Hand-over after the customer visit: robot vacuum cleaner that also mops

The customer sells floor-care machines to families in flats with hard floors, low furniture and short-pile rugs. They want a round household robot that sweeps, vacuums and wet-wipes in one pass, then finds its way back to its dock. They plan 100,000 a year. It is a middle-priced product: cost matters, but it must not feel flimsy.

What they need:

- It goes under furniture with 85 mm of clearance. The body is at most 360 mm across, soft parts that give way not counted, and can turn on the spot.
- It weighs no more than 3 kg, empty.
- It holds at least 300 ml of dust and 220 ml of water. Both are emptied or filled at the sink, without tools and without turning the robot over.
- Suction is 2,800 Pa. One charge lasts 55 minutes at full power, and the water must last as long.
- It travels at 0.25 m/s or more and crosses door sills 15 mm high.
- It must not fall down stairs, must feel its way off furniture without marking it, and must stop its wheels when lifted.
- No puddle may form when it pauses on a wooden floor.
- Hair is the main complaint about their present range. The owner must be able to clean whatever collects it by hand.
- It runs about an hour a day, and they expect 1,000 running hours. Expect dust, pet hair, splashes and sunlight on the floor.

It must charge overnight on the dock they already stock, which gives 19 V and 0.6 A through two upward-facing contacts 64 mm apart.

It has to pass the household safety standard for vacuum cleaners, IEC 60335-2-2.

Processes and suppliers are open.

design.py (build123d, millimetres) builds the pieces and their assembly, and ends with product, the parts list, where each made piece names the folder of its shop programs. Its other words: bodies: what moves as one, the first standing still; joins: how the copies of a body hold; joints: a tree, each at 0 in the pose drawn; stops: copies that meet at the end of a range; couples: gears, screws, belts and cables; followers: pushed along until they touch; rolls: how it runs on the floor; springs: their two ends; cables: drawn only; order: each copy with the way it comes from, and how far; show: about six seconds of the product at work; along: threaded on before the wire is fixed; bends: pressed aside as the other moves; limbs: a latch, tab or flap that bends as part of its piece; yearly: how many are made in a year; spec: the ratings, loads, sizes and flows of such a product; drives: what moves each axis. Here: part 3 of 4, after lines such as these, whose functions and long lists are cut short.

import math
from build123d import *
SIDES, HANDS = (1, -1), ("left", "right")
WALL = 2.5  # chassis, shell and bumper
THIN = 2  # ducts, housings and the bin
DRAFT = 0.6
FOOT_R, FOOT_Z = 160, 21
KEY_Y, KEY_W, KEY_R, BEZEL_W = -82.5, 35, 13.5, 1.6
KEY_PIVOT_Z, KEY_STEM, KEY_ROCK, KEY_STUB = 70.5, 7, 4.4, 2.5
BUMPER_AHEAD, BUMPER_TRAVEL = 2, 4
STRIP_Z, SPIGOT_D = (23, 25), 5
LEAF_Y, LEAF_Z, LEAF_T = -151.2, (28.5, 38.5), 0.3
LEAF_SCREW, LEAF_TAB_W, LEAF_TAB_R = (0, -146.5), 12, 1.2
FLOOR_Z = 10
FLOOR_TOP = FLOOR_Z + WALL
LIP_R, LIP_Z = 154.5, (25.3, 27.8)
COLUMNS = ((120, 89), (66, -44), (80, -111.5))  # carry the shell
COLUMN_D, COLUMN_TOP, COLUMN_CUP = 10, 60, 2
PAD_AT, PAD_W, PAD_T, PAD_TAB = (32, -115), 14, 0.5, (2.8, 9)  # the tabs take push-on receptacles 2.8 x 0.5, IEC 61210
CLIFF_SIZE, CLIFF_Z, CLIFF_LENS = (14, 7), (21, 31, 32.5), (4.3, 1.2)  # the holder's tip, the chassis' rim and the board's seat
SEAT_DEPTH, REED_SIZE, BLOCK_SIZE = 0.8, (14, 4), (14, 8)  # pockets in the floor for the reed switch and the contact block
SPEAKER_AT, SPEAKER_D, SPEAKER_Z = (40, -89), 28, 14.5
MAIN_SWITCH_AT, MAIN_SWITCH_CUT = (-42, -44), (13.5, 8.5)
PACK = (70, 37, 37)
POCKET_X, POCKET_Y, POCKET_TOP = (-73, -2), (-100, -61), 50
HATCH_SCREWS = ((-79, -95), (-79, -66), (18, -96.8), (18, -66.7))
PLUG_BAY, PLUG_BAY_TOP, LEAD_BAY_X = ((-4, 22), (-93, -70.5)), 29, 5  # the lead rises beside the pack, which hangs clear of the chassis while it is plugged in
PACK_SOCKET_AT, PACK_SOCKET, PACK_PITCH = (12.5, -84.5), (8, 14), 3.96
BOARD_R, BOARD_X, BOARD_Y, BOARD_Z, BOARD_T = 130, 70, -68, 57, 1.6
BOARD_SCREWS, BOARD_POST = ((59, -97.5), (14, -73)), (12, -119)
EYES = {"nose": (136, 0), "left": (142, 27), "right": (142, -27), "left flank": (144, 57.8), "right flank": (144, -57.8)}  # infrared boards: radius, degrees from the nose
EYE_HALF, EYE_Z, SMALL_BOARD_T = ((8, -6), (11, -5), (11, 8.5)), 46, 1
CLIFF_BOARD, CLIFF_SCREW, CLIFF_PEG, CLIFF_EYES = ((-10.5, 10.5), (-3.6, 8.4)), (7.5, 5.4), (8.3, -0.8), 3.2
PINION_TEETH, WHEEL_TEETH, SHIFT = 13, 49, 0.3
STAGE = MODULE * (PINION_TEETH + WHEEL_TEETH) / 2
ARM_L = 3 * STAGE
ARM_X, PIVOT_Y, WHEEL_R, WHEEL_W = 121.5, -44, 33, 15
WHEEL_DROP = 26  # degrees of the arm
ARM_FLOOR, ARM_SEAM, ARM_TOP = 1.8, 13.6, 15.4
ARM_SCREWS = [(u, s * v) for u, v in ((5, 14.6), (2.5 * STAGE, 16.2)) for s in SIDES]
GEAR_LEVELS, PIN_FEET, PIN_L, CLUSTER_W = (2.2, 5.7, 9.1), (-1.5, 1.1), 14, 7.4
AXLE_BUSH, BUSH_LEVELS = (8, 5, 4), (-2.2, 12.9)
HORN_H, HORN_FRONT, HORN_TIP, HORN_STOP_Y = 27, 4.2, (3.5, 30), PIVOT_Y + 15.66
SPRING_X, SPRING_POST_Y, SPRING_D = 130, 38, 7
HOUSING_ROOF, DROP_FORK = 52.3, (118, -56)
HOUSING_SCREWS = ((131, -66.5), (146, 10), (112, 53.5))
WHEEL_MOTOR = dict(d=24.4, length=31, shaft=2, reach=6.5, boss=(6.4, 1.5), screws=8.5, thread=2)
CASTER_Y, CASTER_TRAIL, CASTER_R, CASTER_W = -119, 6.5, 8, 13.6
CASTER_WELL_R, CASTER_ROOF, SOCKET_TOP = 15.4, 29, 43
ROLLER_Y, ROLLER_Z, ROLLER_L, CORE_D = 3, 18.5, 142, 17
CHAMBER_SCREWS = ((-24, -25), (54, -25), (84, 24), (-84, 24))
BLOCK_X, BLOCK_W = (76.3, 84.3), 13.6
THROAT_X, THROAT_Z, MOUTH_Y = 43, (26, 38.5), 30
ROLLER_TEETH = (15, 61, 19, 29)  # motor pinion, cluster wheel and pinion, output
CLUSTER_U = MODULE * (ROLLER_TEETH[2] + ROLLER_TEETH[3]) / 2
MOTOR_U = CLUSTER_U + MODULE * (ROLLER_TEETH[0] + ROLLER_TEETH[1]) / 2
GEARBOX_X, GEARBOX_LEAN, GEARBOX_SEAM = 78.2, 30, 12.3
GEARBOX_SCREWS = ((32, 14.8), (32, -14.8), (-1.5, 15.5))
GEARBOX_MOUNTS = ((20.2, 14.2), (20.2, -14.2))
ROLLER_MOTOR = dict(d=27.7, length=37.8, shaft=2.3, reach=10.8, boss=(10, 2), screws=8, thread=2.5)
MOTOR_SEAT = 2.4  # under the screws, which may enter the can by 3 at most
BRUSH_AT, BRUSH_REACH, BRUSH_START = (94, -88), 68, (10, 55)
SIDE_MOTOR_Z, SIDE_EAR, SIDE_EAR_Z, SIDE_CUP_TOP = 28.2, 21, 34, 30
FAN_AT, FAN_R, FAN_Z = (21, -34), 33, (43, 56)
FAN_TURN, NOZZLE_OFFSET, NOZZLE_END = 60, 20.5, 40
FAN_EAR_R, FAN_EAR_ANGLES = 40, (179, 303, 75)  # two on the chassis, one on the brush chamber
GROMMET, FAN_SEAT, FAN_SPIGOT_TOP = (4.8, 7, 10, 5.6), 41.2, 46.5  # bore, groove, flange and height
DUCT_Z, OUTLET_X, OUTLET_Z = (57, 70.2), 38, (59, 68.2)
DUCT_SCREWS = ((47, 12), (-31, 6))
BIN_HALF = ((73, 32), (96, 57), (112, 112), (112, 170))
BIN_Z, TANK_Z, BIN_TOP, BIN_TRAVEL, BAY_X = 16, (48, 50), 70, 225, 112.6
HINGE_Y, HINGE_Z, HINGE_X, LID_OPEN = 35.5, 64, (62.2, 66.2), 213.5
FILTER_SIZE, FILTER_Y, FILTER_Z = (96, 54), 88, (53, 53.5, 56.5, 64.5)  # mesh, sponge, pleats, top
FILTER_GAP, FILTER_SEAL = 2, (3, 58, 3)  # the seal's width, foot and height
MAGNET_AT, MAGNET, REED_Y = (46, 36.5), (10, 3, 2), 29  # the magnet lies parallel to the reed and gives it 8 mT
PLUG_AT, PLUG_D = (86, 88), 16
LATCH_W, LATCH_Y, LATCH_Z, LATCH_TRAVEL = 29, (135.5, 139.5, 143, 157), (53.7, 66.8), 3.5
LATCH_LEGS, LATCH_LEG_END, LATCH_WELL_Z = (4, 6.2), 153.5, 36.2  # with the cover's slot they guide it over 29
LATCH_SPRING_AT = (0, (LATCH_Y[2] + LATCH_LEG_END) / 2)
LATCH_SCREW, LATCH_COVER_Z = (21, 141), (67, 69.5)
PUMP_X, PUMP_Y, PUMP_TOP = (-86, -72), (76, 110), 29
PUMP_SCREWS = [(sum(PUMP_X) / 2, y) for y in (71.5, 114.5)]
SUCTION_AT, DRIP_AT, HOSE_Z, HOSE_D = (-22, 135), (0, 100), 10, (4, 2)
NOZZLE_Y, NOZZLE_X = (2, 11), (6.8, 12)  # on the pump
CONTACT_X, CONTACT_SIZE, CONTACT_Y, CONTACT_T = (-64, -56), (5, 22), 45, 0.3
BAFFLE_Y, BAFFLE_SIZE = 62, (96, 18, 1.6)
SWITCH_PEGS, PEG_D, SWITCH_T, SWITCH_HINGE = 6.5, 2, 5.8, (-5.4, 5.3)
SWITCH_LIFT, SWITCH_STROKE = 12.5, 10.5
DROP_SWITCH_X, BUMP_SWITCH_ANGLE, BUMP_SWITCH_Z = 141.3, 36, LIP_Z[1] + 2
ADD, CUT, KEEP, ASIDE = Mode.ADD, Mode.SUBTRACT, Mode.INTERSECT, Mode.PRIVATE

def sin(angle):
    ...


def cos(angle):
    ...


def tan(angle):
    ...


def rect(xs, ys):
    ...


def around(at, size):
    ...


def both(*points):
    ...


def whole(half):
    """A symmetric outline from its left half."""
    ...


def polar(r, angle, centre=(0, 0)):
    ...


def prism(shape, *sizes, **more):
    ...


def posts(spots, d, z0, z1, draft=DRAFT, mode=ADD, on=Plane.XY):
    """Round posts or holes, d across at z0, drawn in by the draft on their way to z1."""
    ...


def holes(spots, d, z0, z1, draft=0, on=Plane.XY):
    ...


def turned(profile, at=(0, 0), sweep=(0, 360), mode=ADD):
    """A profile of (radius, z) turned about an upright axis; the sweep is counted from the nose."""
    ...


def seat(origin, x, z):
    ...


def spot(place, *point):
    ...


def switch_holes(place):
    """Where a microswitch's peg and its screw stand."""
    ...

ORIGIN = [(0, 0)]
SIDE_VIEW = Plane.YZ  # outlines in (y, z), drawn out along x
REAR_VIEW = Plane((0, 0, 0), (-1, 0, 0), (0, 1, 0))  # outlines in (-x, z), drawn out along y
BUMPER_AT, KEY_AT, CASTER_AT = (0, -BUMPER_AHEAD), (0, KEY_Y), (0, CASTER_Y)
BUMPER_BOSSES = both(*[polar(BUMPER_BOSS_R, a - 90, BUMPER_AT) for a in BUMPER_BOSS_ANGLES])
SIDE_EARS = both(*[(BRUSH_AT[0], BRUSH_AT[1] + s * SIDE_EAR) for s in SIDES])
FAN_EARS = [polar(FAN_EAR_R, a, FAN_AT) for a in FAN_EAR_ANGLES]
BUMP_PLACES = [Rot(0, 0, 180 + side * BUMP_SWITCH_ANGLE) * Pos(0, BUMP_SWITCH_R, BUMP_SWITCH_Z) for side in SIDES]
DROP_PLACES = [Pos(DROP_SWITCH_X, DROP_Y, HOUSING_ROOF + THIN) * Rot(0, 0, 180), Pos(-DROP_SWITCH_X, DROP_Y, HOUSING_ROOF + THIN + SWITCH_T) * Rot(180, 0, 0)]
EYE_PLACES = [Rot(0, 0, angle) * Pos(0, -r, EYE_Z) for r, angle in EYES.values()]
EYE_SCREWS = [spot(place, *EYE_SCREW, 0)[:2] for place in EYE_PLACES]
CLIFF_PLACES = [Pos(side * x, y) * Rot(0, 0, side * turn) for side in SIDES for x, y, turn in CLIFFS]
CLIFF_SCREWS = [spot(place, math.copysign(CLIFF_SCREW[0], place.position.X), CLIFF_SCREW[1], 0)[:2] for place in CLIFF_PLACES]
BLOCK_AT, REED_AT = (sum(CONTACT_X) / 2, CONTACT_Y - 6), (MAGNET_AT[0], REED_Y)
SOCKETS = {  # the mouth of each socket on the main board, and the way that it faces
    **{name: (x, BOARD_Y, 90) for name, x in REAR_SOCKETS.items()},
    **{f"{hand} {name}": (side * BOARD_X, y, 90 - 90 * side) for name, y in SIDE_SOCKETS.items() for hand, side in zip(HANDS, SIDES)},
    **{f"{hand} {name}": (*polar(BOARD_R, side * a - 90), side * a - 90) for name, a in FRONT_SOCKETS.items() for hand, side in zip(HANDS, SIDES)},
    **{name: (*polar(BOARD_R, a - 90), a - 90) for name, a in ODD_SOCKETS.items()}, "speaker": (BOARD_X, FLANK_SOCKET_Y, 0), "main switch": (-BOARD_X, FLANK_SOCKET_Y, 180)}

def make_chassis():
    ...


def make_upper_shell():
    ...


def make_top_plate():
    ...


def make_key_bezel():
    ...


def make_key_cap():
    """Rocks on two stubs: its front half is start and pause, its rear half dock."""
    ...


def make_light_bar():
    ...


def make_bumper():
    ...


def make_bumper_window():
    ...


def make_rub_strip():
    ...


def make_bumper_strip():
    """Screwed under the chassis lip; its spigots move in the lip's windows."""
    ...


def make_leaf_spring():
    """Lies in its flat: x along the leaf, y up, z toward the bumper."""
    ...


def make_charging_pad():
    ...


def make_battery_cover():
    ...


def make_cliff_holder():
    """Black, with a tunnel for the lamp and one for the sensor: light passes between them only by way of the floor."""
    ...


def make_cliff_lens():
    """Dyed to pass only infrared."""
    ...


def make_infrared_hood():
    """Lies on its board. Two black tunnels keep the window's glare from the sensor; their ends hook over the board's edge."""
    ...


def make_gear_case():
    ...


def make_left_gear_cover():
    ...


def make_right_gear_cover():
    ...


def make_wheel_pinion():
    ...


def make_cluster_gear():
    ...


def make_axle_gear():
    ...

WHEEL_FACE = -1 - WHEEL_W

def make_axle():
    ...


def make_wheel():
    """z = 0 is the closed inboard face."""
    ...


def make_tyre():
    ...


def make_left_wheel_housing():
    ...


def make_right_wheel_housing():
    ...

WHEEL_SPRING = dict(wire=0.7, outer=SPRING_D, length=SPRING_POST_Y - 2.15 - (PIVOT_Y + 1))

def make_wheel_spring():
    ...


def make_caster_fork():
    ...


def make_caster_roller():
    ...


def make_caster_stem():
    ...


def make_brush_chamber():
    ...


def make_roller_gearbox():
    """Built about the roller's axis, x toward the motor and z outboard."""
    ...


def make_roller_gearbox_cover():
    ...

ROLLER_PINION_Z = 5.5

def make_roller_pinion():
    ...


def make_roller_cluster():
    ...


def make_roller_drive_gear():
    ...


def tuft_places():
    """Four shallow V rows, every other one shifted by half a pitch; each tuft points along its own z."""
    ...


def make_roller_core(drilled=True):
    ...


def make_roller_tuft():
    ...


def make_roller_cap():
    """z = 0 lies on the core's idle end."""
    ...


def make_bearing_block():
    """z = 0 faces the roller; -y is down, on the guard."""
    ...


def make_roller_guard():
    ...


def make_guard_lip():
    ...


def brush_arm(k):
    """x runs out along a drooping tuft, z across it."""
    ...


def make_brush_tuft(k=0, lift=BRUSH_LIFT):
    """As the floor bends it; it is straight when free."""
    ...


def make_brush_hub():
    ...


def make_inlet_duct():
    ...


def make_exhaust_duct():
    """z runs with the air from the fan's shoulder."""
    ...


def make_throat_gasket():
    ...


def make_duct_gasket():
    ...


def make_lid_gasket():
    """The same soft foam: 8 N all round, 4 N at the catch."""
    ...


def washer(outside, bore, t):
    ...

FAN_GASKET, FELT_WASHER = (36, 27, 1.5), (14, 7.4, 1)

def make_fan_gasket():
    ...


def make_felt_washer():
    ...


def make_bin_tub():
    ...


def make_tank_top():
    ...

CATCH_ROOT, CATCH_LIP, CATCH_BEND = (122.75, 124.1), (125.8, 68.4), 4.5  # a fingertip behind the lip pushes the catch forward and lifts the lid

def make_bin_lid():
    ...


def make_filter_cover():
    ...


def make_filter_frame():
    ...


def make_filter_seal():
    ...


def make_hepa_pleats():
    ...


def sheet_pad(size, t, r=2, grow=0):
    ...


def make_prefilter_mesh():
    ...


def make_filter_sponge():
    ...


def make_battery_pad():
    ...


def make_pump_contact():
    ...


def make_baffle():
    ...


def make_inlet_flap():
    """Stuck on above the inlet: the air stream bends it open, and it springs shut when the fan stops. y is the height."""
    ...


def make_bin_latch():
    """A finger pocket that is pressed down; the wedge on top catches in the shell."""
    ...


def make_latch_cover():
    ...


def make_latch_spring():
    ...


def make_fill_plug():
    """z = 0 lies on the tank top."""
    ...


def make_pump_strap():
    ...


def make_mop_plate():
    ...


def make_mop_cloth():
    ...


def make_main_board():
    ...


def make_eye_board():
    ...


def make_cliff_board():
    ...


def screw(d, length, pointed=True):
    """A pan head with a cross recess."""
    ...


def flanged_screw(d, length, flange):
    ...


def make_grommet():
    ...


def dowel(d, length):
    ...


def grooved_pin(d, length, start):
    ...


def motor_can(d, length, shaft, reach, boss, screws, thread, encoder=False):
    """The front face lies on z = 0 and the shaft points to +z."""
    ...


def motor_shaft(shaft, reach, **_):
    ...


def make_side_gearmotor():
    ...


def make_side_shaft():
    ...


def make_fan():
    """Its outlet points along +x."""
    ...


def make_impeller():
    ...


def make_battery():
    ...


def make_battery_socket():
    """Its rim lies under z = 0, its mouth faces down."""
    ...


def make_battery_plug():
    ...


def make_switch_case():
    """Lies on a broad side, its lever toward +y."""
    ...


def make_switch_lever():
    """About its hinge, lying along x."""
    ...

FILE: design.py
def make_key_switch():
    with BuildPart() as body:
        prism(around(ORIGIN[0], (6, 6)), 0, 3.5, draft=0)
        for y in (-2.25, 2.25):
            prism(around((0, y), (9, 0.7)), 0, 0.3, draft=0)
        holes(ORIGIN, 3.7, 1.8, 3.5)
    return body.part


def make_key_button():
    with BuildPart() as button:
        posts(ORIGIN, 3.5, 2.7, 5, 0)
    return button.part


def make_main_switch():
    """Its rim lies under z = 0."""
    cut = around(ORIGIN[0], MAIN_SWITCH_CUT)
    with BuildPart() as case:
        prism(cut, -1.5, 0, r=0.5, grow=0.9, draft=0)
        prism(cut, 0, 10.5, grow=-0.1, draft=0)
        prism(whole([(6.6, WALL + 0.1), (7.2, WALL + 0.1), (6.6, 7)]), -2, 2, draft=0, on=REAR_VIEW)
        prism(around(ORIGIN[0], (9, 4.2)), -1.5, 2, draft=0, mode=CUT)
        for x in (-2.5, 2.5):
            prism(around((x, 0), (0.8, 2.8)), 10.5, 16, draft=0)
    return case.part


def make_main_switch_knob():
    with BuildPart() as knob:
        prism(around((-2.5, 0), (4, 4)), -3.2, 1.95, draft=0)
    return knob.part


def make_speaker():
    with BuildPart() as speaker:
        turned([(0, 1.6), (5, 1.6), (12, 0.6), (12, 0), (SPEAKER_D / 2, 0), (SPEAKER_D / 2, 1.2), (11.4, 3.1), (6.8, 3.1), (6.8, 5), (0, 5)])
        prism(around((0, -9), (5, 3.6)), 3, 3.8, draft=0)  # solder pads
    return speaker.part


def make_contact_block():
    high = BIN_Z - FLOOR_TOP + SEAT_DEPTH
    with BuildPart() as block:
        prism(around(ORIGIN[0], BLOCK_SIZE), 0, 3, draft=0)
        posts(both((4, 0)), 3, 3, high, 35)
    return block.part


def make_pump():
    """z = 0 lies on the strap; its two nozzles point to +x."""
    with BuildPart() as pump:
        prism(around(ORIGIN[0], (13.6, 33.6)), 0, PUMP_TOP - BIN_Z, r=2, draft=0)
        prism(rect((4.2, NOZZLE_X[0]), (-2, 14.5)), HOSE_Z - BIN_Z - 2.2, 1, draft=0)
        posts([(y, HOSE_Z - BIN_Z) for y in NOZZLE_Y], 2.4, *NOZZLE_X, 0, on=SIDE_VIEW)
        posts([(y, HOSE_Z - BIN_Z) for y in NOZZLE_Y], 2.8, NOZZLE_X[1] - 2, NOZZLE_X[1], 11, on=SIDE_VIEW)
        holes([(y, HOSE_Z - BIN_Z) for y in NOZZLE_Y], 1.2, 5, NOZZLE_X[1], on=SIDE_VIEW)
        prism([(y, HOSE_Z - BIN_Z, 1) for y in NOZZLE_Y], 4.8, 6.2, draft=0, mode=CUT, on=SIDE_VIEW)  # its chamber and valves
    return pump.part


def hose(nozzle, to, bend):
    """From a nozzle of the pump to the barb of an elbow, in an S."""
    start, end = (sum(PUMP_X) / 2 + NOZZLE_X[0] + 0.5, sum(PUMP_Y) / 2 + nozzle), (to[0] - 3.5, to[1])
    middle = (start[0] + end[0]) / 2
    with BuildPart() as tube:
        with BuildLine(Plane.XY.offset(HOSE_Z)):
            FilletPolyline(start, (middle - bend, start[1]), (middle + bend, end[1]), end, radius=12)
        with BuildSketch(Plane((*start, HOSE_Z), z_dir=(1, 0, 0))):
            Circle(HOSE_D[0] / 2)
            Circle(HOSE_D[1] / 2, mode=CUT)
        sweep()
    return tube.part


def elbow(leg):
    """A hose elbow under the tank: its barb points to -x, its leg up into the water or down to the mop."""
    with BuildPart() as body:
        prism(around(ORIGIN[0], (6, 6)), -2.2, BIN_Z - HOSE_Z, draft=0)
        posts(ORIGIN, 2.4, 0, -9, 0, on=SIDE_VIEW)
        posts(ORIGIN, 2.8, -7, -9, 11, on=SIDE_VIEW)
        posts(ORIGIN, 3.5, 0, leg, 0)
        holes(ORIGIN, 1.2, 0.6, -9, on=SIDE_VIEW)
        holes(ORIGIN, 1.2, 0, leg)
    return body.part


def heading(place, *way):
    return [round(a - b, 5) for a, b in zip((place * Pos(*way)).position, place.position)]


HERE, DOWN = Location(), Rot(180, 0, 0)
ARMS = [seat((s * ARM_X, PIVOT_Y, WHEEL_R), (0, 1, 0), (s, 0, 0)) for s in SIDES]
AXLES = [arm * Pos(ARM_L, 0, 0) for arm in ARMS]
GEARBOX = seat((-GEARBOX_X, ROLLER_Y, ROLLER_Z), (0, -sin(GEARBOX_LEAN), cos(GEARBOX_LEAN)), (-1, 0, 0))
ROLLER = GEARBOX * Pos(0, 0, -GEARBOX_X) * Rot(0, 0, 60)
IDLE_END = seat((0, ROLLER_Y, ROLLER_Z), (0, 1, 0), (1, 0, 0))
BRUSHES = [Pos(*at) * Rot(0, 0, start) for at, start in zip(both(BRUSH_AT), BRUSH_START)]
FAN = Pos(*FAN_AT) * Rot(0, 0, FAN_TURN)
KEY_SWITCHES = [Pos(0, KEY_Y - s * KEY_STEM, BOARD_Z + BOARD_T) for s in SIDES]
SWITCHES, LEVER = DROP_PLACES + BUMP_PLACES, Pos(*SWITCH_HINGE) * Rot(0, 0, SWITCH_LIFT)
SWITCH_SCREWS = [(*switch_holes(place)[1], z + SWITCH_T) for place, z in zip(SWITCHES, [HOUSING_ROOF + THIN] * 2 + [BUMP_SWITCH_Z] * 2)]
FLAP = Pos(0, BIN_HALF[0][1] + 2.3, BIN_Z + THIN) * Rot(DRAFT, 0, 0) * REAR_VIEW.location * Pos(0, -BIN_Z - THIN)
TUFT_COUNT = len(tuft_places())
PACK_AT = (sum(POCKET_X) / 2, sum(POCKET_Y) / 2, FLOOR_Z + THIN + PACK[2] / 2)
PUMP_AT = (sum(PUMP_X) / 2, sum(PUMP_Y) / 2)
SPRING_Y, SPRING_Z = PIVOT_Y + 1, WHEEL_R + HORN_H

if __name__ == "__main__":
    long_screw, body_screw, board_screw, fan_screw, switch_screw = screw(2.9, 9.5), screw(2.9, 8), screw(2.9, 6.5), flanged_screw(2.2, 5, 8), screw(2, 9.5)
    small_screw, strip_screw, m2_screw, m25_screw = screw(2.2, 8), screw(2.2, 9.5), screw(2, 4, False), screw(2.5, 5, False)
    gear_case, pinion, cluster, axle_gear, axle, wheel, tyre = make_gear_case(), make_wheel_pinion(), make_cluster_gear(), make_axle_gear(), make_axle(), make_wheel(), make_tyre()
    wheel_motor, wheel_rotor, gear_pin, axle_bush = motor_can(**WHEEL_MOTOR, encoder=True), motor_shaft(**WHEEL_MOTOR), dowel(2, PIN_L), washer(*AXLE_BUSH)
    wheel_spring, switch_case, switch_lever, key_switch, key_button = make_wheel_spring(), make_switch_case(), make_switch_lever(), make_key_switch(), make_key_button()
    pad, lens, cliff_board, eye_board, contact, hinge_pin = make_charging_pad(), make_cliff_lens(), make_cliff_board(), make_eye_board(), make_pump_contact(), grooved_pin(2, 8, 0)
    side_motor, side_shaft, hub, brush_tuft, felt = make_side_gearmotor(), make_side_shaft(), make_brush_hub(), make_brush_tuft(), make_felt_washer()
    tuft, fan_mount, holder, hood = make_roller_tuft(), make_grommet(), make_cliff_holder(), make_infrared_hood()
    assembly = Compound(children=[
        HERE * make_chassis(),  # Chassis-1
        HERE * make_upper_shell(),  # Upper shell-1
        HERE * make_top_plate(),  # Top plate-1
        *[Pos(*at, COLUMN_TOP - WALL) * DOWN * long_screw for at in both(*COLUMNS)],  # Shell screw
        Pos(*KEY_AT) * make_key_bezel(),  # Key bezel-1
        Pos(*KEY_AT) * make_key_cap(),  # Key cap-1
        Pos(*KEY_AT) * make_light_bar(),  # Light bar-1
        HERE * make_bumper(),  # Bumper-1
        HERE * make_bumper_window(),  # Bumper window-1
        HERE * make_rub_strip(),  # Rub strip-1
        HERE * make_bumper_strip(),  # Bumper strip-1
        *[Pos(*at, STRIP_Z[0]) * DOWN * strip_screw for at in BUMPER_BOSSES],  # Bumper screw
        seat((0, LEAF_Y, LEAF_Z[0]), (1, 0, 0), (0, -1, 0)) * make_leaf_spring(),  # Leaf spring-1
        Pos(*LEAF_SCREW, LEAF_Z[1] + LEAF_TAB_R + LEAF_T) * small_screw,  # Leaf screw-1
        *[place * switch_case for place in SWITCHES],  # Switch case
        *[place * LEVER * switch_lever for place in SWITCHES],  # Switch lever
        *[Pos(*at) * switch_screw for at in SWITCH_SCREWS],  # Switch screw
        *[Pos(*at, FLOOR_Z - PAD_T) * pad for at in both(PAD_AT)],  # Charging pad
        *[place * holder for place in CLIFF_PLACES],  # Cliff holder
        *[place * Pos(s * CLIFF_EYES, 0, CLIFF_Z[0]) * lens for place in CLIFF_PLACES for s in SIDES],  # Cliff lens
        *[place * Pos(0, 0, CLIFF_Z[2]) * cliff_board for place in CLIFF_PLACES],  # Cliff board
        *[Pos(*at, CLIFF_Z[2] + SMALL_BOARD_T) * small_screw for at in CLIFF_SCREWS],  # Cliff screw
        *[place * eye_board for place in EYE_PLACES],  # Infrared board
        *[place * Pos(0, 0, SMALL_BOARD_T) * hood for place in EYE_PLACES],  # Infrared hood
        *[Pos(*at, EYE_Z + SMALL_BOARD_T + 1.2) * small_screw for at in EYE_SCREWS],  # Infrared board screw
        Pos(0, 0, BOARD_Z) * make_main_board(),  # Main board-1
        *[Pos(*at, BOARD_Z + BOARD_T) * board_screw for at in both(*BOARD_SCREWS)],  # Board screw
        *[place * key_switch for place in KEY_SWITCHES],  # Key switch
        *[place * key_button for place in KEY_SWITCHES],  # Key button
        Pos(*SPEAKER_AT, SPEAKER_Z) * make_speaker(),  # Speaker-1
        Pos(*MAIN_SWITCH_AT, FLOOR_Z) * make_main_switch(),  # Main switch-1
        Pos(*MAIN_SWITCH_AT, FLOOR_Z) * make_main_switch_knob(),  # Main switch knob-1
        Pos(*BLOCK_AT, FLOOR_TOP - SEAT_DEPTH) * make_contact_block(),  # Contact block-1
        Pos(*REED_AT, FLOOR_TOP - SEAT_DEPTH) * sheet_pad(REED_SIZE, 3.4, 0.5),  # Reed switch-1
        Pos(*PACK_SOCKET_AT, PLUG_BAY_TOP) * make_battery_socket(),  # Battery socket-1
        Pos(*PACK_SOCKET_AT, PLUG_BAY_TOP) * make_battery_plug(),  # Battery plug-1
        Pos(*PACK_AT) * make_battery(),  # Battery-1
        Pos(*PACK_AT) * Pos(0, 0, PACK[2] / 2) * make_battery_pad(),  # Battery pad-1
        HERE * make_battery_cover(),  # Battery cover-1
        *[Pos(*at, FLOOR_Z + THIN) * DOWN * small_screw for at in HATCH_SCREWS],  # Battery screw
        *[arm * gear_case for arm in ARMS],  # Gear case
        ARMS[0] * make_left_gear_cover(),  # Left gear cover-1
        ARMS[1] * make_right_gear_cover(),  # Right gear cover-1
        *[arm * Pos(*at, ARM_TOP) * small_screw for arm in ARMS for at in ARM_SCREWS],  # Gear cover screw
        *[arm * wheel_motor for arm in ARMS],  # Wheel motor
        *[arm * wheel_rotor for arm in ARMS],  # Wheel motor shaft
        *[arm * Pos(0, s * WHEEL_MOTOR["screws"], ARM_FLOOR) * m2_screw for arm in ARMS for s in SIDES],  # Wheel motor screw
        *[arm * Pos(0, 0, GEAR_LEVELS[0] - 0.2) * pinion for arm in ARMS],  # Wheel pinion
        *[arm * Pos(k * STAGE, 0, foot) * gear_pin for arm in ARMS for k, foot in enumerate(PIN_FEET, 1)],  # Gear pin
        *[arm * Pos(STAGE, 0, GEAR_LEVELS[0]) * cluster for arm in ARMS],  # First gear
        *[arm * Pos(2 * STAGE, 0, GEAR_LEVELS[1]) * cluster for arm in ARMS],  # Second gear
        *[place * Pos(0, 0, GEAR_LEVELS[2]) * axle_gear for place in AXLES],  # Axle gear
        *[place * axle for place in AXLES],  # Axle
        *[place * Pos(0, 0, z) * axle_bush for place in AXLES for z in BUSH_LEVELS],  # Axle bush
        *[place * Pos(0, 0, WHEEL_FACE) * wheel for place in AXLES],  # Wheel
        *[place * Pos(0, 0, WHEEL_FACE) * tyre for place in AXLES],  # Tyre
        HERE * make_left_wheel_housing(),  # Left wheel housing-1
        HERE * make_right_wheel_housing(),  # Right wheel housing-1
        *[Pos(*at, WHEEL_R + THIN) * body_screw for at in both(*HOUSING_SCREWS)],  # Housing screw
        *[seat((s * SPRING_X, SPRING_Y, SPRING_Z), (1, 0, 0), (0, 1, 0)) * wheel_spring for s in SIDES],  # Wheel spring
        Pos(*CASTER_AT) * make_caster_fork(),  # Caster fork-1
        Pos(*CASTER_AT) * make_caster_stem(),  # Caster stem-1
        Pos(0, CASTER_Y + CASTER_TRAIL, CASTER_R) * Rot(0, 90, 0) * make_caster_roller(),  # Caster roller-1
        Pos(-10, CASTER_Y + CASTER_TRAIL, CASTER_R) * Rot(0, 90, 0) * grooved_pin(2, 20, 5),  # Caster axle-1
        HERE * make_brush_chamber(),  # Brush chamber-1
        *[Pos(*at, ROLLER_Z + THIN) * body_screw for at in CHAMBER_SCREWS],  # Chamber screw
        GEARBOX * make_roller_gearbox(),  # Roller gearbox-1
        GEARBOX * make_roller_gearbox_cover(),  # Roller gearbox cover-1
        *[GEARBOX * Pos(*at, THIN) * small_screw for at in GEARBOX_MOUNTS],  # Gearbox screw
        *[GEARBOX * Pos(*at, GEARBOX_SEAM + 1.8) * small_screw for at in GEARBOX_SCREWS],  # Gearbox cover screw
        GEARBOX * Pos(MOTOR_U, 0, 0) * motor_can(**ROLLER_MOTOR),  # Roller motor-1
        GEARBOX * Pos(MOTOR_U, 0, 0) * motor_shaft(**ROLLER_MOTOR),  # Roller motor shaft-1
        *[GEARBOX * Pos(MOTOR_U, s * ROLLER_MOTOR["screws"], MOTOR_SEAT) * m25_screw for s in SIDES],  # Roller motor screw
        GEARBOX * Pos(MOTOR_U, 0, ROLLER_PINION_Z) * make_roller_pinion(),  # Roller pinion-1
        GEARBOX * Pos(CLUSTER_U, 0, 2.3) * make_roller_cluster(),  # Roller cluster-1
        GEARBOX * Pos(CLUSTER_U, 0, 0) * dowel(3, 16),  # Cluster pin-1
        GEARBOX * make_roller_drive_gear(),  # Roller drive gear-1
        GEARBOX * Pos(0, 0, -6) * washer(15, 12, 8),  # Drive bush-1
        ROLLER * make_roller_core(),  # Roller core-1
        *[ROLLER * place * tuft for place in tuft_places()],  # Roller tuft
        IDLE_END * Pos(0, 0, ROLLER_L / 2) * make_roller_cap(),  # Roller cap-1
        IDLE_END * Pos(0, 0, ROLLER_L / 2 - 1) * grooved_pin(3, 12, 0),  # Roller pin-1
        IDLE_END * Pos(0, 0, BLOCK_X[0]) * make_bearing_block(),  # Bearing block-1
        IDLE_END * Pos(0, 0, BLOCK_X[0]) * washer(6, 3.06, 6),  # Idle bush-1
        HERE * make_roller_guard(),  # Roller guard-1
        HERE * make_guard_lip(),  # Guard lip-1
        *[Pos(*at) * side_motor for at in both(BRUSH_AT)],  # Side gearmotor
        *[Pos(*at, SIDE_EAR_Z + THIN) * body_screw for at in SIDE_EARS],  # Side motor screw
        *[place * side_shaft for place in BRUSHES],  # Side shaft
        *[place * Pos(0, 0, FLOOR_Z - FELT_WASHER[2]) * felt for place in BRUSHES],  # Felt washer
        *[place * hub for place in BRUSHES],  # Brush hub
        *[place * Rot(0, 0, 120 * k) * brush_tuft for place in BRUSHES for k in range(3)],  # Brush tuft
        FAN * make_fan(),  # Fan-1
        FAN * make_impeller(),  # Impeller-1
        *[Pos(*at, FAN_SEAT) * fan_mount for at in FAN_EARS],  # Fan mount
        *[Pos(*at, FAN_SPIGOT_TOP) * fan_screw for at in FAN_EARS],  # Fan screw
        Pos(*FAN_AT, FAN_Z[1]) * make_fan_gasket(),  # Fan gasket-1
        FAN * seat((NOZZLE_END - 7, -NOZZLE_OFFSET, sum(FAN_Z) / 2), (0, 1, 0), (1, 0, 0)) * make_exhaust_duct(),  # Exhaust duct-1
        HERE * make_inlet_duct(),  # Inlet duct-1
        *[Pos(*at, DUCT_Z[0] + 1.8) * body_screw for at in DUCT_SCREWS],  # Duct screw
        REAR_VIEW.offset(MOUTH_Y).location * make_throat_gasket(),  # Throat gasket-1
        REAR_VIEW.offset(MOUTH_Y).location * make_duct_gasket(),  # Duct gasket-1
        HERE * make_bin_tub(),  # Bin tub-1
        HERE * make_tank_top(),  # Tank top-1
        seat((0, BAFFLE_Y, BIN_Z + THIN), (1, 0, 0), (0, -1, 0)) * make_baffle(),  # Baffle-1
        FLAP * make_inlet_flap(),  # Inlet flap-1
        Pos(0, 0, TANK_Z[1]) * make_lid_gasket(),  # Lid gasket-1
        HERE * make_bin_lid(),  # Bin lid-1
        *[seat((s * HINGE_X[1], HINGE_Y, HINGE_Z), (0, 1, 0), (-s, 0, 0)) * hinge_pin for s in SIDES],  # Hinge pin
        Pos(0, FILTER_Y, FILTER_Z[0]) * make_prefilter_mesh(),  # Prefilter mesh-1
        Pos(0, FILTER_Y, FILTER_Z[1]) * make_filter_sponge(),  # Filter sponge-1
        Pos(0, FILTER_Y, 0) * make_hepa_pleats(),  # HEPA pleats-1
        Pos(0, FILTER_Y, 0) * make_filter_frame(),  # Filter frame-1
        Pos(0, FILTER_Y, FILTER_SEAL[1]) * make_filter_seal(),  # Filter seal-1
        HERE * make_filter_cover(),  # Filter cover-1
        HERE * make_bin_latch(),  # Bin latch-1
        Pos(*LATCH_SPRING_AT, LATCH_WELL_Z) * make_latch_spring(),  # Latch spring-1
        HERE * make_latch_cover(),  # Latch cover-1
        *[Pos(*at, LATCH_COVER_Z[0] + 1.2) * small_screw for at in both(LATCH_SCREW)],  # Latch screw
        Pos(*PLUG_AT, TANK_Z[1]) * make_fill_plug(),  # Fill plug-1
        Pos(*MAGNET_AT, BIN_Z - MAGNET[2]) * sheet_pad(MAGNET[:2], MAGNET[2], 0.2),  # Bin magnet-1
        Pos(*PUMP_AT, BIN_Z) * make_pump(),  # Pump-1
        HERE * make_pump_strap(),  # Pump strap-1
        *[Pos(*at, BIN_Z - THIN) * DOWN * small_screw for at in PUMP_SCREWS],  # Pump screw
        Pos(*SUCTION_AT, HOSE_Z) * elbow(BIN_Z + THIN - HOSE_Z),  # Suction elbow-1
        Pos(*DRIP_AT, HOSE_Z) * elbow(-4),  # Drip nozzle-1
        HERE * hose(NOZZLE_Y[1], SUCTION_AT, 3),  # Suction hose-1
        HERE * hose(NOZZLE_Y[0], DRIP_AT, 12),  # Drip hose-1
        *[Pos(x, CONTACT_Y, BIN_Z) * contact for x in CONTACT_X],  # Pump contact
        HERE * make_mop_plate(),  # Mop plate-1
        HERE * make_mop_cloth(),  # Mop cloth-1
    ])


def made(name, material, finish, **more):
    return {name: {"folder": name.lower().replace(" ", "_"), "material": material, "finish": finish, **more}}


def bought(name, what, material=None, finish=None, grams=None, **more):
    return {name: {"bought": what, **({"material": material, "finish": finish, "grams": grams} if material else {}), **more}}


def one(*names):
    return [f"{name}-1" for name in names]


def copies(name, count, side=0):
    """The copies of a piece; with two sets, the left (0) or the right (1) one."""
    return [f"{name}-{side * count + k + 1}" for k in range(count)]


def put(names, way=None, travel=0, **more):
    return {"put": [names] if isinstance(names, str) else names, **({"from": list(way), "travel": travel} if way else {}), **more}


def hinge(name, on, at, axis, **more):
    return {"name": name, "type": "hinge", "on": on, "moves": name, "at": list(at), "axis": list(axis), **more}


def slide(name, on, at, axis, travel, **more):
    return {"name": name, "type": "slide", "on": on, "moves": name, "at": list(at), "axis": list(axis), "range": [0, travel], **more}


def own_thread(d, pitch, length):
    return [{"male": True, "d": d, "pitch": -pitch, "from": [0, 0, 0], "to": [0, 0, -length]}]


def motor_threads(motor, pitch):
    return [{"male": False, "d": motor["thread"], "pitch": pitch, "from": [0, s * motor["screws"], 0], "to": [0, s * motor["screws"], -3.2]} for s in SIDES]


UP, UNDER, AHEAD, BEHIND, LEFT, RIGHT = (0, 0, 1), (0, 0, -1), (0, -1, 0), (0, 1, 0), (1, 0, 0), (-1, 0, 0)
SWITCH_NAMES = ("left drop lever", "right drop lever", "left bump lever", "right bump lever")
DARK, BLACK, SMOKE, WHITE, TEAL = "#424244 plastic", "#262628 plastic", "#37423f plastic", "white plastic", "#5fb0b8 plastic"
MICROSWITCH = "subminiature microswitch with lever, 13 x 6, 3 A"
TACT = "tactile switch 6 x 6 x 5 with soft actuator, surface mount, 1.6 N, switches at 0.25 of 0.9 mm"
MOTOR_370 = "brushed DC motor 370, 12 V, 5600 rpm, with knurled shaft and Hall encoder"
MOTOR_385 = "small brushed DC motor 385, 12 V, 9500 rpm, with knurled shaft"
GEARMOTOR = "geared DC motor 32 mm for a side brush, 12 V, 40:1, 160 rpm"
BLOWER = "brushless blower motor 66 mm with driver, 14.4 V 25 W, 20000 rpm, 2800 Pa"
MAIN_SWITCH = "snap-in slide switch 15 x 10, 1-pole, 6 A"
WHEEL_RATIO, ROLLER_RATIOS = WHEEL_TEETH / PINION_TEETH, (ROLLER_TEETH[1] / ROLLER_TEETH[0], ROLLER_TEETH[3] / ROLLER_TEETH[2])

pieces = {}

for entry in (
    made("Chassis", "PC-ABS V0", BLACK), made("Upper shell", "PC-ABS", DARK), made("Top plate", "PC-ABS", "#39393b plastic"),
    made("Key bezel", "ABS", "chrome"), made("Key cap", "PC", "#6e6e70 plastic"), made("Light bar", "PC", "#7fc0d0 plastic"),
    made("Bumper", "PC-ABS", DARK), made("Bumper window", "acrylic", "#464648 plastic"), made("Rub strip", "rubber EPDM", "#444446 rubber"), made("Bumper strip", "PC-ABS", BLACK),
    made("Leaf spring", "phosphor bronze", "phosphor bronze", flexible=True), made("Charging pad", "brass C260", "nickel"), made("Pump contact", "brass C260", "nickel"),
    made("Cliff holder", "ABS", BLACK), made("Infrared hood", "ABS", BLACK), made("Cliff lens", "PC", BLACK), made("Cliff board", "FR4", "green"), made("Infrared board", "FR4", "green"), made("Main board", "FR4", "green"),
    made("Battery pad", "foam", "black foam"), made("Battery cover", "PC-ABS V0", BLACK),
    made("Gear case", "PA6-GF30", BLACK), made("Left gear cover", "PA6-GF30", BLACK), made("Right gear cover", "PA6-GF30", BLACK),
    made("Wheel pinion", "PA6", WHITE), made("First gear", "acetal (POM)", WHITE), made("Second gear", "PA6", WHITE), made("Axle gear", "acetal (POM)", WHITE),
    made("Axle", "cold-heading steel C10C", "nickel"), made("Wheel", "PC-ABS", BLACK), made("Tyre", "TPE", "#555557 rubber"),
    made("Left wheel housing", "PC-ABS", BLACK), made("Right wheel housing", "PC-ABS", BLACK), made("Wheel spring", "spring steel", "steel"),
    made("Caster fork", "acetal (POM)", BLACK), made("Caster roller", "PA6", "#9a9a9c plastic"), made("Caster stem", "cold-heading steel C10C", "nickel"),
    made("Brush chamber", "PC-ABS", BLACK), made("Roller gearbox", "PA6-GF30", BLACK), made("Roller gearbox cover", "PA6-GF30", BLACK),
    made("Roller pinion", "acetal (POM)", WHITE), made("Roller cluster", "PA6", WHITE), made("Roller drive gear", "acetal (POM)", WHITE),
    made("Roller core", "PP", "#8c8c8e plastic"), made("Roller cap", "PP", WHITE), made("Bearing block", "ABS", BLACK),
    made("Roller guard", "PC-ABS", DARK), made("Guard lip", "rubber EPDM", "grey rubber"), made("Felt washer", "felt", "grey felt"), made("Brush hub", "TPE", TEAL),
    made("Inlet flap", "rubber EPDM", "black rubber"), made("Fan gasket", "foam", "black foam"), made("Exhaust duct", "ABS", BLACK), made("Inlet duct", "ABS", BLACK),
    made("Throat gasket", "foam", "black foam"), made("Duct gasket", "foam", "black foam"), made("Lid gasket", "foam", "grey foam"),
    made("Bin tub", "ABS", SMOKE), made("Tank top", "ABS", SMOKE), made("Baffle", "ABS", SMOKE), made("Bin lid", "ABS", SMOKE), made("Filter cover", "ABS", "clear"),
    made("Prefilter mesh", "fabric", "white fabric"), made("Filter sponge", "foam", "black foam"), made("Filter seal", "foam", "grey foam"), made("Filter frame", "ABS", "#8c8c8e plastic"),
    made("Bin latch", "ABS", TEAL), made("Latch spring", "stainless steel 304", "stainless steel"), made("Latch cover", "ABS", BLACK), made("Fill plug", "silicone", "grey rubber"),
    made("Pump strap", "ABS", BLACK), made("Mop plate", "PC-ABS", DARK), made("Mop cloth", "fabric", "#4a4c4e fabric"),
    bought("Shell screw", "TAPPING 2.9x9.5"), bought("Board screw", "TAPPING 2.9x6.5"),
    bought("Fan screw", "thread-forming screw for plastics 2.2 x 5, pan head with a flange of 8", "steel", "zinc steel", 0.5, threads=own_thread(2.2, 0.8, 5)),
    bought("Switch screw", "thread-forming screw for plastics 2 x 9.5, pan head", "steel", "zinc steel", 0.25, threads=own_thread(2, 0.8, 9.5)),
    bought("Fan mount", "anti-vibration grommet 4.8 x 7 x 10, for a 2 mm panel", "rubber NR", "black rubber", 0.3),
    bought("Bin magnet", "neodymium block magnet 10 x 3 x 2, magnetised along its length", "neodymium", "nickel", 0.45),
    *[bought(name, "TAPPING 2.9x8") for name in ("Housing screw", "Chamber screw", "Side motor screw", "Duct screw")],
    *[bought(name, "TAPPING 2.2x8") for name in ("Leaf screw", "Cliff screw", "Infrared board screw", "Battery screw", "Gear cover screw", "Gearbox screw", "Gearbox cover screw", "Latch screw", "Pump screw")],
    bought("Wheel motor screw", "ISO7045 M2x4"), bought("Roller motor screw", "ISO7045 M2.5x5"),  # both are set with thread locker
    bought("Bumper screw", "TAPPING 2.2x9.5"), bought("Gear pin", "ISO2338 2x14"), bought("Cluster pin", "ISO2338 3x16"),
    bought("Caster axle", "grooved pin 2 x 20, centre grooves, ISO 8743", "steel", "zinc steel", 0.5),
    bought("Hinge pin", "grooved pin 2 x 8, half-length grooves, ISO 8745", "stainless steel 303", "stainless steel", 0.2),
    bought("Roller pin", "grooved pin 3 x 12, half-length reverse grooves, ISO 8741", "steel", "steel", 0.65),
    bought("Axle bush", "sintered bronze bush 5 x 8 x 4", "bronze", "bronze", 0.8), bought("Drive bush", "sintered bronze bush 12 x 15 x 8", "bronze", "bronze", 3.4),
    bought("Idle bush", "sintered bronze bush 3 x 6 x 6", "bronze", "bronze", 0.8),
    bought("Switch case", MICROSWITCH, "pbt", "black plastic", 0.5), bought("Switch lever", MICROSWITCH, "stainless steel 301", "stainless steel", 0.1),
    bought("Key switch", TACT, "pa6", "black plastic", 0.25), bought("Key button", TACT, "pom", "grey plastic", 0.03),
    bought("Main switch", MAIN_SWITCH, "pa66", "black plastic", 1.8), bought("Main switch knob", MAIN_SWITCH, "pa66", "black plastic", 0.1),
    bought("Speaker", "round voice speaker, 28 across and 5 deep, 8 ohm, 0.5 W", "steel", "zinc steel", 5), bought("Contact block", "2-pole spring contact block, 1 A, pressed in by 1 of its 2 mm", "pbt", "gold", 0.6),
    bought("Reed switch", "moulded reed switch 14 x 4 x 3.4, normally open, 10 W", "epoxy", "black plastic", 0.4),
    bought("Battery socket", "snap-in panel socket, 3-pole, 3.96 mm pitch, keyed, 10 A", "pa66", "white plastic", 1.4),
    bought("Battery plug", "cable plug, 3-pole, 3.96 mm pitch, keyed, with friction lock, 10 A", "pa66", "white plastic", 1),
    bought("Battery", "lithium-ion battery pack 4 x 18650, 14.4 V 3500 mAh, with protection board and thermistor", "cells", "#1f6fd0 plastic", 200),
    bought("Wheel motor", MOTOR_370, "steel", "zinc steel", 56, threads=motor_threads(WHEEL_MOTOR, 0.4)), bought("Wheel motor shaft", MOTOR_370, "steel", "steel", 0.25),
    bought("Roller motor", MOTOR_385, "steel", "zinc steel", 75, threads=motor_threads(ROLLER_MOTOR, 0.45)), bought("Roller motor shaft", MOTOR_385, "steel", "steel", 0.5),
    bought("Side gearmotor", GEARMOTOR, "steel", "zinc steel", 52), bought("Side shaft", GEARMOTOR, "pom", "white plastic", 1.4),
    bought("Fan", BLOWER, "pbt", "black plastic", 135), bought("Impeller", BLOWER, "pbt", "white plastic", 15),
    bought("Roller tuft", "tuft of nylon bristles, 0.2 filament", "nylon", "#d8d8d8 plastic", 0.06), bought("Brush tuft", "tuft of nylon bristles 60 long, 0.2 filament", "nylon", "#ececec plastic", 0.35),
    bought("HEPA pleats", "pleated HEPA filter paper pack 93 x 51 x 6.6", "paper", "white", 5), bought("Pump", "micro diaphragm water pump, 3.3 V 0.3 W, 30 ml/min", "pbt", "white plastic", 14),
    bought("Suction elbow", "hose elbow for 2 mm hose, 3.5 mm spigot", "abs", "white plastic", 0.4), bought("Drip nozzle", "drip nozzle with check valve for 2 mm hose", "abs", "white plastic", 0.4),
    *[bought(name, "silicone hose 2 x 4", "silicone", "clear", 0.7) for name in ("Suction hose", "Drip hose")],
):
    pieces.update(entry)

bodies = {
    "frame": ["Chassis-1"],
    "bumper": one("Bumper", "Bumper window", "Rub strip", "Bumper strip") + copies("Bumper screw", 4),
    "key": one("Key cap", "Light bar"), "start button": ["Key button-1"], "dock button": ["Key button-2"], "main switch": one("Main switch knob"),
    "caster": one("Caster fork"), "caster roller": one("Caster roller", "Caster axle"),
    "roller": one("Roller drive gear", "Roller core", "Roller cap", "Roller pin") + copies("Roller tuft", TUFT_COUNT),
    "roller cluster": one("Roller cluster"), "roller rotor": one("Roller motor shaft", "Roller pinion"), "fan": one("Impeller"),
    "bin": one("Bin tub", "Tank top", "Baffle", "Inlet flap", "Lid gasket", "Latch cover", "Latch spring", "Fill plug", "Bin magnet", "Pump", "Pump strap", "Suction elbow", "Drip nozzle", "Suction hose", "Drip hose", "Mop plate", "Mop cloth")
    + [c for name in ("Hinge pin", "Latch screw", "Pump screw", "Pump contact") for c in copies(name, 2)],
    "latch": one("Bin latch"), "lid": one("Bin lid", "Prefilter mesh", "Filter sponge", "HEPA pleats", "Filter frame", "Filter seal", "Filter cover"),
    **{name: [f"Switch lever-{k + 1}"] for k, name in enumerate(SWITCH_NAMES)},
}
joins = [[*one(a, b), how] for a, b, how in (
    ("Top plate", "Upper shell", "glue"),  # double-sided tape
    ("Mop cloth", "Mop plate", "glue"),  # the cloth peels off adhesive hook tape
    ("Battery plug", "Battery socket", "press"),  # its friction lock lets go by hand
    ("Light bar", "Key cap", "glue"), ("Bumper window", "Bumper", "glue"), ("Rub strip", "Bumper", "glue"),
    ("Speaker", "Chassis", "glue"), ("Contact block", "Chassis", "glue"), ("Main switch", "Chassis", "snap"), ("Battery pad", "Battery", "glue"),
    ("Reed switch", "Chassis", "glue"), ("Battery socket", "Chassis", "snap"), ("Caster stem", "Chassis", "snap"), ("Caster axle", "Caster roller", "press"),
    ("Drive bush", "Roller gearbox", "press"), ("Cluster pin", "Roller gearbox", "press"), ("Roller pinion", "Roller motor shaft", "press"),
    ("Roller cap", "Roller core", "weld"), ("Roller pin", "Roller cap", "press"), ("Idle bush", "Bearing block", "press"),
    ("Roller guard", "Brush chamber", "snap"), ("Guard lip", "Roller guard", "glue"), ("Throat gasket", "Brush chamber", "glue"),
    ("Exhaust duct", "Fan", "glue"), ("Fan gasket", "Fan", "glue"), ("Duct gasket", "Inlet duct", "glue"),
    ("Tank top", "Bin tub", "weld"), ("Baffle", "Bin tub", "glue"), ("Inlet flap", "Bin tub", "glue"), ("Bin magnet", "Bin tub", "glue"), ("Lid gasket", "Tank top", "glue"), ("Fill plug", "Tank top", "press"),
    ("HEPA pleats", "Filter frame", "glue"), ("Filter seal", "Filter frame", "glue"), ("Filter cover", "Bin lid", "snap"), ("Suction elbow", "Bin tub", "glue"), ("Drip nozzle", "Bin tub", "glue"),
    ("Suction hose", "Pump", "press"), ("Drip hose", "Pump", "press"), ("Suction hose", "Suction elbow", "press"), ("Drip hose", "Drip nozzle", "press"),
    ("Mop plate", "Bin tub", "snap"))]
joins += [[c, "Roller core-1", "press"] for c in copies("Roller tuft", TUFT_COUNT)]  # each tuft is folded round a wire anchor that bites into its hole
joins += [[c, f"{host}-1", how] for name, host, how in (("Charging pad", "Chassis", "glue"), ("Pump contact", "Bin tub", "glue"), ("Hinge pin", "Tank top", "press"), ("Key switch", "Main board", "solder")) for c in copies(name, 2)]
joins += [[c, f"Cliff holder-{k + 1}", "glue"] for k in range(4) for c in copies("Cliff lens", 2, k)]

joints = [
    slide("bumper", "frame", (0, -FOOT_R, LIP_Z[0]), BEHIND, BUMPER_TRAVEL),  # a knock on a flank also moves it aside and trips only that side's switch
    hinge("key", "frame", (*KEY_AT, KEY_PIVOT_Z), LEFT, range=[-KEY_ROCK, KEY_ROCK], holds_by="hand"),  # the two switches spring it level
    *[slide(name, "frame", spot(place, 0, 0, 5), UNDER, 0.9) for name, place in zip(("start button", "dock button"), KEY_SWITCHES)],
    slide("main switch", "frame", (*MAIN_SWITCH_AT, FLOOR_Z), LEFT, 5, holds_by=one("Main switch knob", "Main switch")),
    hinge("caster", "frame", (*CASTER_AT, CASTER_ROOF), UP), hinge("caster roller", "caster", (0, CASTER_Y + CASTER_TRAIL, CASTER_R), LEFT),
    hinge("roller", "frame", spot(GEARBOX, 0, 0, 0), LEFT), hinge("roller cluster", "frame", spot(GEARBOX, CLUSTER_U, 0, 6), LEFT), hinge("roller rotor", "frame", spot(GEARBOX, MOTOR_U, 0, 0), LEFT),
    hinge("fan", "frame", (*FAN_AT, FAN_Z[0]), UP),
    slide("bin", "frame", (0, 80, BIN_Z), BEHIND, BIN_TRAVEL, comes_out=True, after={"latch": LATCH_TRAVEL}),
    slide("latch", "bin", (0, LATCH_Y[2], LATCH_Z[1]), UNDER, LATCH_TRAVEL),
    hinge("lid", "bin", (0, HINGE_Y, HINGE_Z), LEFT, range=[0, LID_OPEN], holds_by="hand", after={"latch": LATCH_TRAVEL, "bin": BIN_TRAVEL, "lid catch": CATCH_BEND}),
    *[hinge(name, "frame", spot(place, *SWITCH_HINGE, SWITCH_T / 2), heading(place, 0, 0, -1), range=[0, SWITCH_STROKE]) for name, place in zip(SWITCH_NAMES, SWITCHES)],
]
couples = [{"follows": "roller cluster", "drive": "roller", "ratio": -ROLLER_RATIOS[1], "between": one("Roller cluster", "Roller drive gear")},
           {"follows": "roller rotor", "drive": "roller cluster", "ratio": -ROLLER_RATIOS[0], "between": one("Roller pinion", "Roller cluster")}]
stops = [{"joint": "bumper", "at": at, "between": one("Bumper strip", "Chassis")} for at in (0, BUMPER_TRAVEL)]
stops += [{"joint": "key", "at": s * KEY_ROCK, "between": one("Key cap", "Key bezel")} for s in SIDES]
stops += [{"joint": "latch", "at": 0, "between": one("Bin latch", "Latch cover")}, {"joint": "latch", "at": LATCH_TRAVEL, "between": one("Bin latch", "Tank top")},
          {"joint": "lid", "at": LID_OPEN, "between": one("Bin lid", "Tank top")}]
followers = [{"joint": name, "between": [f"Switch lever-{k + 1}", f"{on}-1"], "toward": -1}
             for k, (name, on) in enumerate(zip(SWITCH_NAMES, ("Left gear cover", "Right gear cover", "Bumper", "Bumper")))]
followers += [{"joint": name, "between": [f"Key button-{k + 1}", "Key cap-1"], "toward": -1} for k, name in enumerate(("start button", "dock button"))]
springs = [{"copy": "Latch spring-1", "from": ["bin", [*LATCH_SPRING_AT, LATCH_WELL_Z]], "to": ["latch", [*LATCH_SPRING_AT, LATCH_Z[0]]]}]
drives = [{"joint": "roller", "by": one("Roller motor", "Roller motor shaft"), "rated": 0.042, "peak": 0.12, "speed": 7800},
          {"joint": "fan", "by": one("Fan", "Impeller"), "rated": 0.008, "peak": 0.015, "speed": 120000}]
arm_steps, brush_steps = [], []

for k, (hand, side) in enumerate(zip(HANDS, SIDES)):
    own = lambda *names: [f"{name}-{k + 1}" for name in names]
    cover, housing = one(f"{hand.title()} gear cover", f"{hand.title()} wheel housing")
    (case,), bushes, pins, out, back = own("Gear case"), copies("Axle bush", 2, k), copies("Gear pin", 2, k), (side, 0, 0), (-side, 0, 0)
    bodies |= {
        f"{hand} arm": [case, cover, *own("Wheel motor"), *bushes, *pins, *copies("Gear cover screw", 4, k), *copies("Wheel motor screw", 2, k)],
        f"{hand} rotor": own("Wheel motor shaft", "Wheel pinion"), f"{hand} first gear": own("First gear"), f"{hand} second gear": own("Second gear"),
        f"{hand} wheel": own("Axle", "Axle gear", "Wheel", "Tyre"), f"{hand} brush": own("Side shaft", "Brush hub", "Felt washer") + copies("Brush tuft", 3, k)}
    joins += [[*own(a, b), "press"] for a, b in (("Wheel pinion", "Wheel motor shaft"), ("Axle gear", "Axle"), ("Wheel", "Axle"))] + [[*own("Tyre", "Wheel"), "overmould"]]
    joins += [[c, case, "press"] for c in (*pins, bushes[0])] + [[bushes[1], cover, "press"], [*own("Brush hub", "Side shaft"), "snap"]]
    joins += [[*own("Brush hub"), c, "overmould"] for c in copies("Brush tuft", 3, k)]
    train = ("rotor", "first gear", "second gear", "wheel")
    joints += [hinge(f"{hand} arm", "frame", spot(ARMS[k], 0, 0, 0), RIGHT, range=[0, WHEEL_DROP], lifted=True), hinge(f"{hand} brush", "frame", (side * BRUSH_AT[0], BRUSH_AT[1], FLOOR_Z), (0, 0, -side))]
    joints += [hinge(f"{hand} {name}", f"{hand} arm", spot(ARMS[k], n * STAGE, 0, 4), LEFT) for n, name in enumerate(train)]
    meshes = own("Wheel pinion", "First gear", "Second gear", "Axle gear")
    couples += [{"follows": f"{hand} {train[n]}", "drive": f"{hand} {train[n + 1]}", "ratio": -WHEEL_RATIO, "between": meshes[n:n + 2]} for n in (2, 1, 0)]
    stops += [{"joint": f"{hand} arm", "at": 0, "between": [case, housing]}, {"joint": f"{hand} arm", "at": WHEEL_DROP, "between": [cover, housing]}]
    springs += [{"copy": f"Wheel spring-{k + 1}", "from": [f"{hand} arm", [side * SPRING_X, SPRING_Y, SPRING_Z]], "to": ["frame", [side * SPRING_X, SPRING_Y + WHEEL_SPRING["length"], SPRING_Z]]}]
    drives += [{"joint": f"{hand} wheel", "by": own("Wheel motor", "Wheel motor shaft"), "rated": 0.1, "peak": 0.45, "speed": 510},
               {"joint": f"{hand} brush", "by": own("Side gearmotor", "Side shaft"), "rated": 0.03, "peak": 0.12, "speed": 960}]
    arm_steps += [
        {"group": f"{hand} gear cover", "steps": [put(cover), put(bushes[1], back, 8)]},
        {"group": f"{hand} wheel", "steps": [put(own("Wheel")), put(own("Tyre"), out, 20)]},
        {"group": f"{hand} arm", "steps": [
            put(case), put(bushes[0], out, 18), put(pins, out, 18), put(own("Wheel motor", "Wheel motor shaft"), back, 32), put(copies("Wheel motor screw", 2, k), out, 20),
            put(own("Wheel pinion"), out, 15), put(own("Axle"), out, 32), put(own("First gear"), out, 18), put(own("Second gear"), out, 15), put(own("Axle gear"), out, 12),
            put(f"@{hand} gear cover", out, 18), put(copies("Gear cover screw", 4, k), out, 12), put(f"@{hand} wheel", back, 22)]},
        put(f"@{hand} arm", UP, 80), put(housing, UP, 50), put(copies("Housing screw", 3, k), UP, 45), put(own("Switch case", "Switch lever"), UP, 20),
        put(own("Switch screw"), UP, 22), put(own("Wheel spring"), UP, 20)]
    brush_steps += [  # the hub is moulded round its tufts in one shot
        {"group": f"{hand} brush", "steps": [put(own("Brush hub")), *[put(c, heading(BRUSHES[k] * brush_arm(n).location, 1, 0, 0), 16) for n, c in enumerate(copies("Brush tuft", 3, k))]]},
        put(own("Felt washer"), UNDER, 12), put(f"@{hand} brush", UNDER, 12)]

order = [
    put("Chassis-1"), put(copies("Charging pad", 2), UNDER, 10), put(one("Main switch", "Main switch knob"), UNDER, 20), put(one("Speaker", "Contact block", "Reed switch"), UP, 65), put("Battery socket-1", UNDER, 36),
    *[{"group": f"cliff {k + 1}", "steps": [put(f"Cliff holder-{k + 1}"), put(copies("Cliff lens", 2, k), UNDER, 4), put(f"Cliff board-{k + 1}", UP, 8)]} for k in range(4)],
    *[put(f"@cliff {k + 1}", UP, 55) for k in range(4)], put(copies("Cliff screw", 4), UP, 50),
    *[put([f"Switch case-{k}", f"Switch lever-{k}"], UP, 45) for k in (3, 4)], put(copies("Switch screw", 2, 1), UP, 45), put("Leaf spring-1", UP, 45), put("Leaf screw-1", UP, 40),
    *[put([f"Side gearmotor-{k}", f"Side shaft-{k}"], UP, 70) for k in (1, 2)], put(copies("Side motor screw", 4), UP, 45),
    {"group": "bearing", "steps": [put("Bearing block-1"), put("Idle bush-1", RIGHT, 10)]},
    {"group": "roller", "steps": [
        put("Roller core-1"), *[put(c, heading(ROLLER * place, 0, 0, 1), 14) for c, place in zip(copies("Roller tuft", TUFT_COUNT), tuft_places())],
        put("Roller cap-1", LEFT, 12), put("Roller pin-1", LEFT, 22), put("@bearing", LEFT, 12)]},
    {"group": "roller drive", "steps": [
        put("Roller gearbox-1"), put("Drive bush-1", LEFT, 12), put("Cluster pin-1", RIGHT, 18), put(one("Roller motor", "Roller motor shaft"), LEFT, 20),
        put(copies("Roller motor screw", 2), RIGHT, 20), put("Roller pinion-1", RIGHT, 10), put("Roller drive gear-1", RIGHT, 32)]},
    {"group": "roller unit", "steps": [
        put("Brush chamber-1"), put("@roller", UNDER, 35), put("@roller drive", RIGHT, 55), put(copies("Gearbox screw", 2), RIGHT, 25), put("Roller cluster-1", RIGHT, 18),
        put("Roller gearbox cover-1", RIGHT, 10), put(copies("Gearbox cover screw", 3), RIGHT, 12), put("Throat gasket-1", BEHIND, 6)]},
    put("@roller unit", UP, 75), put(copies("Chamber screw", 4), UP, 60), *arm_steps,
    {"group": "blower", "steps": [
        put(one("Fan", "Impeller")), *[put(c, (cos(a), sin(a), 0), 14) for c, a in zip(copies("Fan mount", 3), FAN_EAR_ANGLES)],
        put("Exhaust duct-1", heading(FAN, 1, 0, 0), 12), put("Fan gasket-1", UP, 5)]},
    put("@blower", UP, 50), put(copies("Fan screw", 3), UP, 35),
    {"group": "inlet", "steps": [put("Inlet duct-1"), put("Duct gasket-1", BEHIND, 6)]}, put("@inlet", UP, 20), put(copies("Duct screw", 2), UP, 22),
    *[put(copies(name, len(EYES)), UP, 35) for name in ("Infrared board", "Infrared hood", "Infrared board screw")],
    {"group": "main board", "steps": [put("Main board-1"), *[put([f"Key switch-{k}", f"Key button-{k}"], UP, 8) for k in (1, 2)]]},
    put("@main board", UP, 18), put(copies("Board screw", 4), UP, 22),
    {"group": "filter", "steps": [put("Filter frame-1"), put("HEPA pleats-1", UNDER, 10), put("Filter seal-1", UNDER, 8)]},
    {"group": "lid", "steps": [put("Bin lid-1"), put("Prefilter mesh-1", UP, 20), put("Filter sponge-1", UP, 20), put("@filter", UP, 16), put("Filter cover-1", UP, 20)]},
    {"group": "pump", "steps": [put("Pump-1"), put(one("Suction hose", "Drip hose"), LEFT, 8), put(one("Suction elbow", "Drip nozzle"), LEFT, 8)]},
    {"group": "bin", "steps": [
        put("Bin tub-1"), put("Baffle-1", UP, 32), put("Inlet flap-1", path=[[0, 6, 0], [0, 0, 28]]), put("Tank top-1", UP, 16), put(one("Lid gasket", "Fill plug"), UP, 28), put("@lid", UP, 22),
        put("Hinge pin-1", LEFT, 55), put("Hinge pin-2", RIGHT, 55), put("Latch spring-1", UP, 36), put("Bin latch-1", UP, 32), put("Latch cover-1", UP, 8), put(copies("Latch screw", 2), UP, 14),
        put("@pump", UNDER, 20), put(copies("Pump contact", 2) + ["Bin magnet-1"], UNDER, 8), put("Pump strap-1", UNDER, 10), put(copies("Pump screw", 2), UNDER, 16)]},
    put("@bin", BEHIND, BIN_TRAVEL),  # it also slides in after the shell, whose edge pushes the latch down
    put("Upper shell-1", UP, 55), put(copies("Shell screw", 6), UNDER, 70),
    {"group": "key", "steps": [put("Key cap-1"), put("Light bar-1", UP, 18)]}, put("@key", UP, 18), put("Key bezel-1", UP, 6), put("Top plate-1", UP, 6),
    {"group": "bumper", "steps": [put("Bumper-1"), put("Bumper window-1", AHEAD, 170), put("Rub strip-1", AHEAD, 170)]},
    put("@bumper", AHEAD, 190), put("Bumper strip-1", UNDER, 30), put(copies("Bumper screw", 4), UNDER, 35),
    {"group": "battery", "steps": [put("Battery-1"), put("Battery pad-1", UP, 4)]},
    put("Battery plug-1", UNDER, 30), put("@battery", UNDER, 42), put("Battery cover-1", UNDER, 15), put(copies("Battery screw", 4), UNDER, 22),
    {"group": "caster", "steps": [put("Caster fork-1"), put("Caster stem-1", UNDER, 40), put("Caster roller-1", UNDER, 15), put("Caster axle-1", LEFT, 30)]}, put("@caster", UNDER, 45),
    {"group": "guard", "steps": [put("Roller guard-1"), put("Guard lip-1", UNDER, 10)]}, put("@guard", UNDER, 26), *brush_steps,
    {"group": "mop", "steps": [put("Mop plate-1"), put("Mop cloth-1", UNDER, 5)]}, put("@mop", UNDER, 18),
]


def lead(d, colour, *corners, on="frame", end_on=None):
    """A cable along a row of corners, each rounded as widely as its neighbours allow."""
    spots = [Vector(corner) for corner in corners]
    legs = [b - a for a, b in zip(spots, spots[1:])]
    turns = [0, *[tan(a.get_angle(b) / 2) for a, b in zip(legs, legs[1:])], 0]
    through = [(spots[0], legs[0])]
    for k in range(1, len(legs)):
        reach = turns[k] * min(8 * d, *[0.97 * legs[n].length / (turns[n] + turns[n + 1]) for n in (k - 1, k)])
        through += [(spots[k] - legs[k - 1].normalized() * reach, legs[k - 1]), (spots[k] + legs[k].normalized() * reach, legs[k])]
    through.append((spots[-1], legs[-1]))
    points = [[on, [round(v, 2) for v in at], [round(v, 3) for v in way.normalized()]] for at, way in through]
    for point in points[-2:]:
        point[0] = end_on or on
    return {"d": d, "finish": f"{colour} plastic", "through": points}


def plug(socket, out, aside=0):
    """The first two corners of a cable: in its socket, and straight out from it."""
    x, y, facing = SOCKETS[socket]
    return [(*polar(reach, facing, polar(aside, facing + 90, (x, y))), LEAD_Z) for reach in (-7 if socket == "battery" else -3.5, out)]


def loom(socket, out, via, *ends, d=1, **more):
    """Two or three wires that run side by side from a socket, then part for their terminals."""
    lanes = [len(ends) - 1 - 2 * k for k in range(len(ends))]
    return [lead(d, colour, *plug(socket, out, 0.7 * s)[:2 if out else 1], *[Vector(at) + Vector(0.5, 0.5, 0.5) * s for at in via], *end, **more)
            for s, colour, end in zip(lanes, COLOURS, ends)]


def from_above(at, high=8):
    return [(at[0], at[1], at[2] + high), tuple(at)]


def lugs(switch):
    """The common and the normally open lug of a microswitch."""
    return [spot(SWITCHES[switch], x, -4, SWITCH_T / 2) for x in (-5.08, 0)]


def ring(r, angle, z):
    """A corner by its radius and its angle from the nose."""
    return (*polar(r, angle - 90), z)
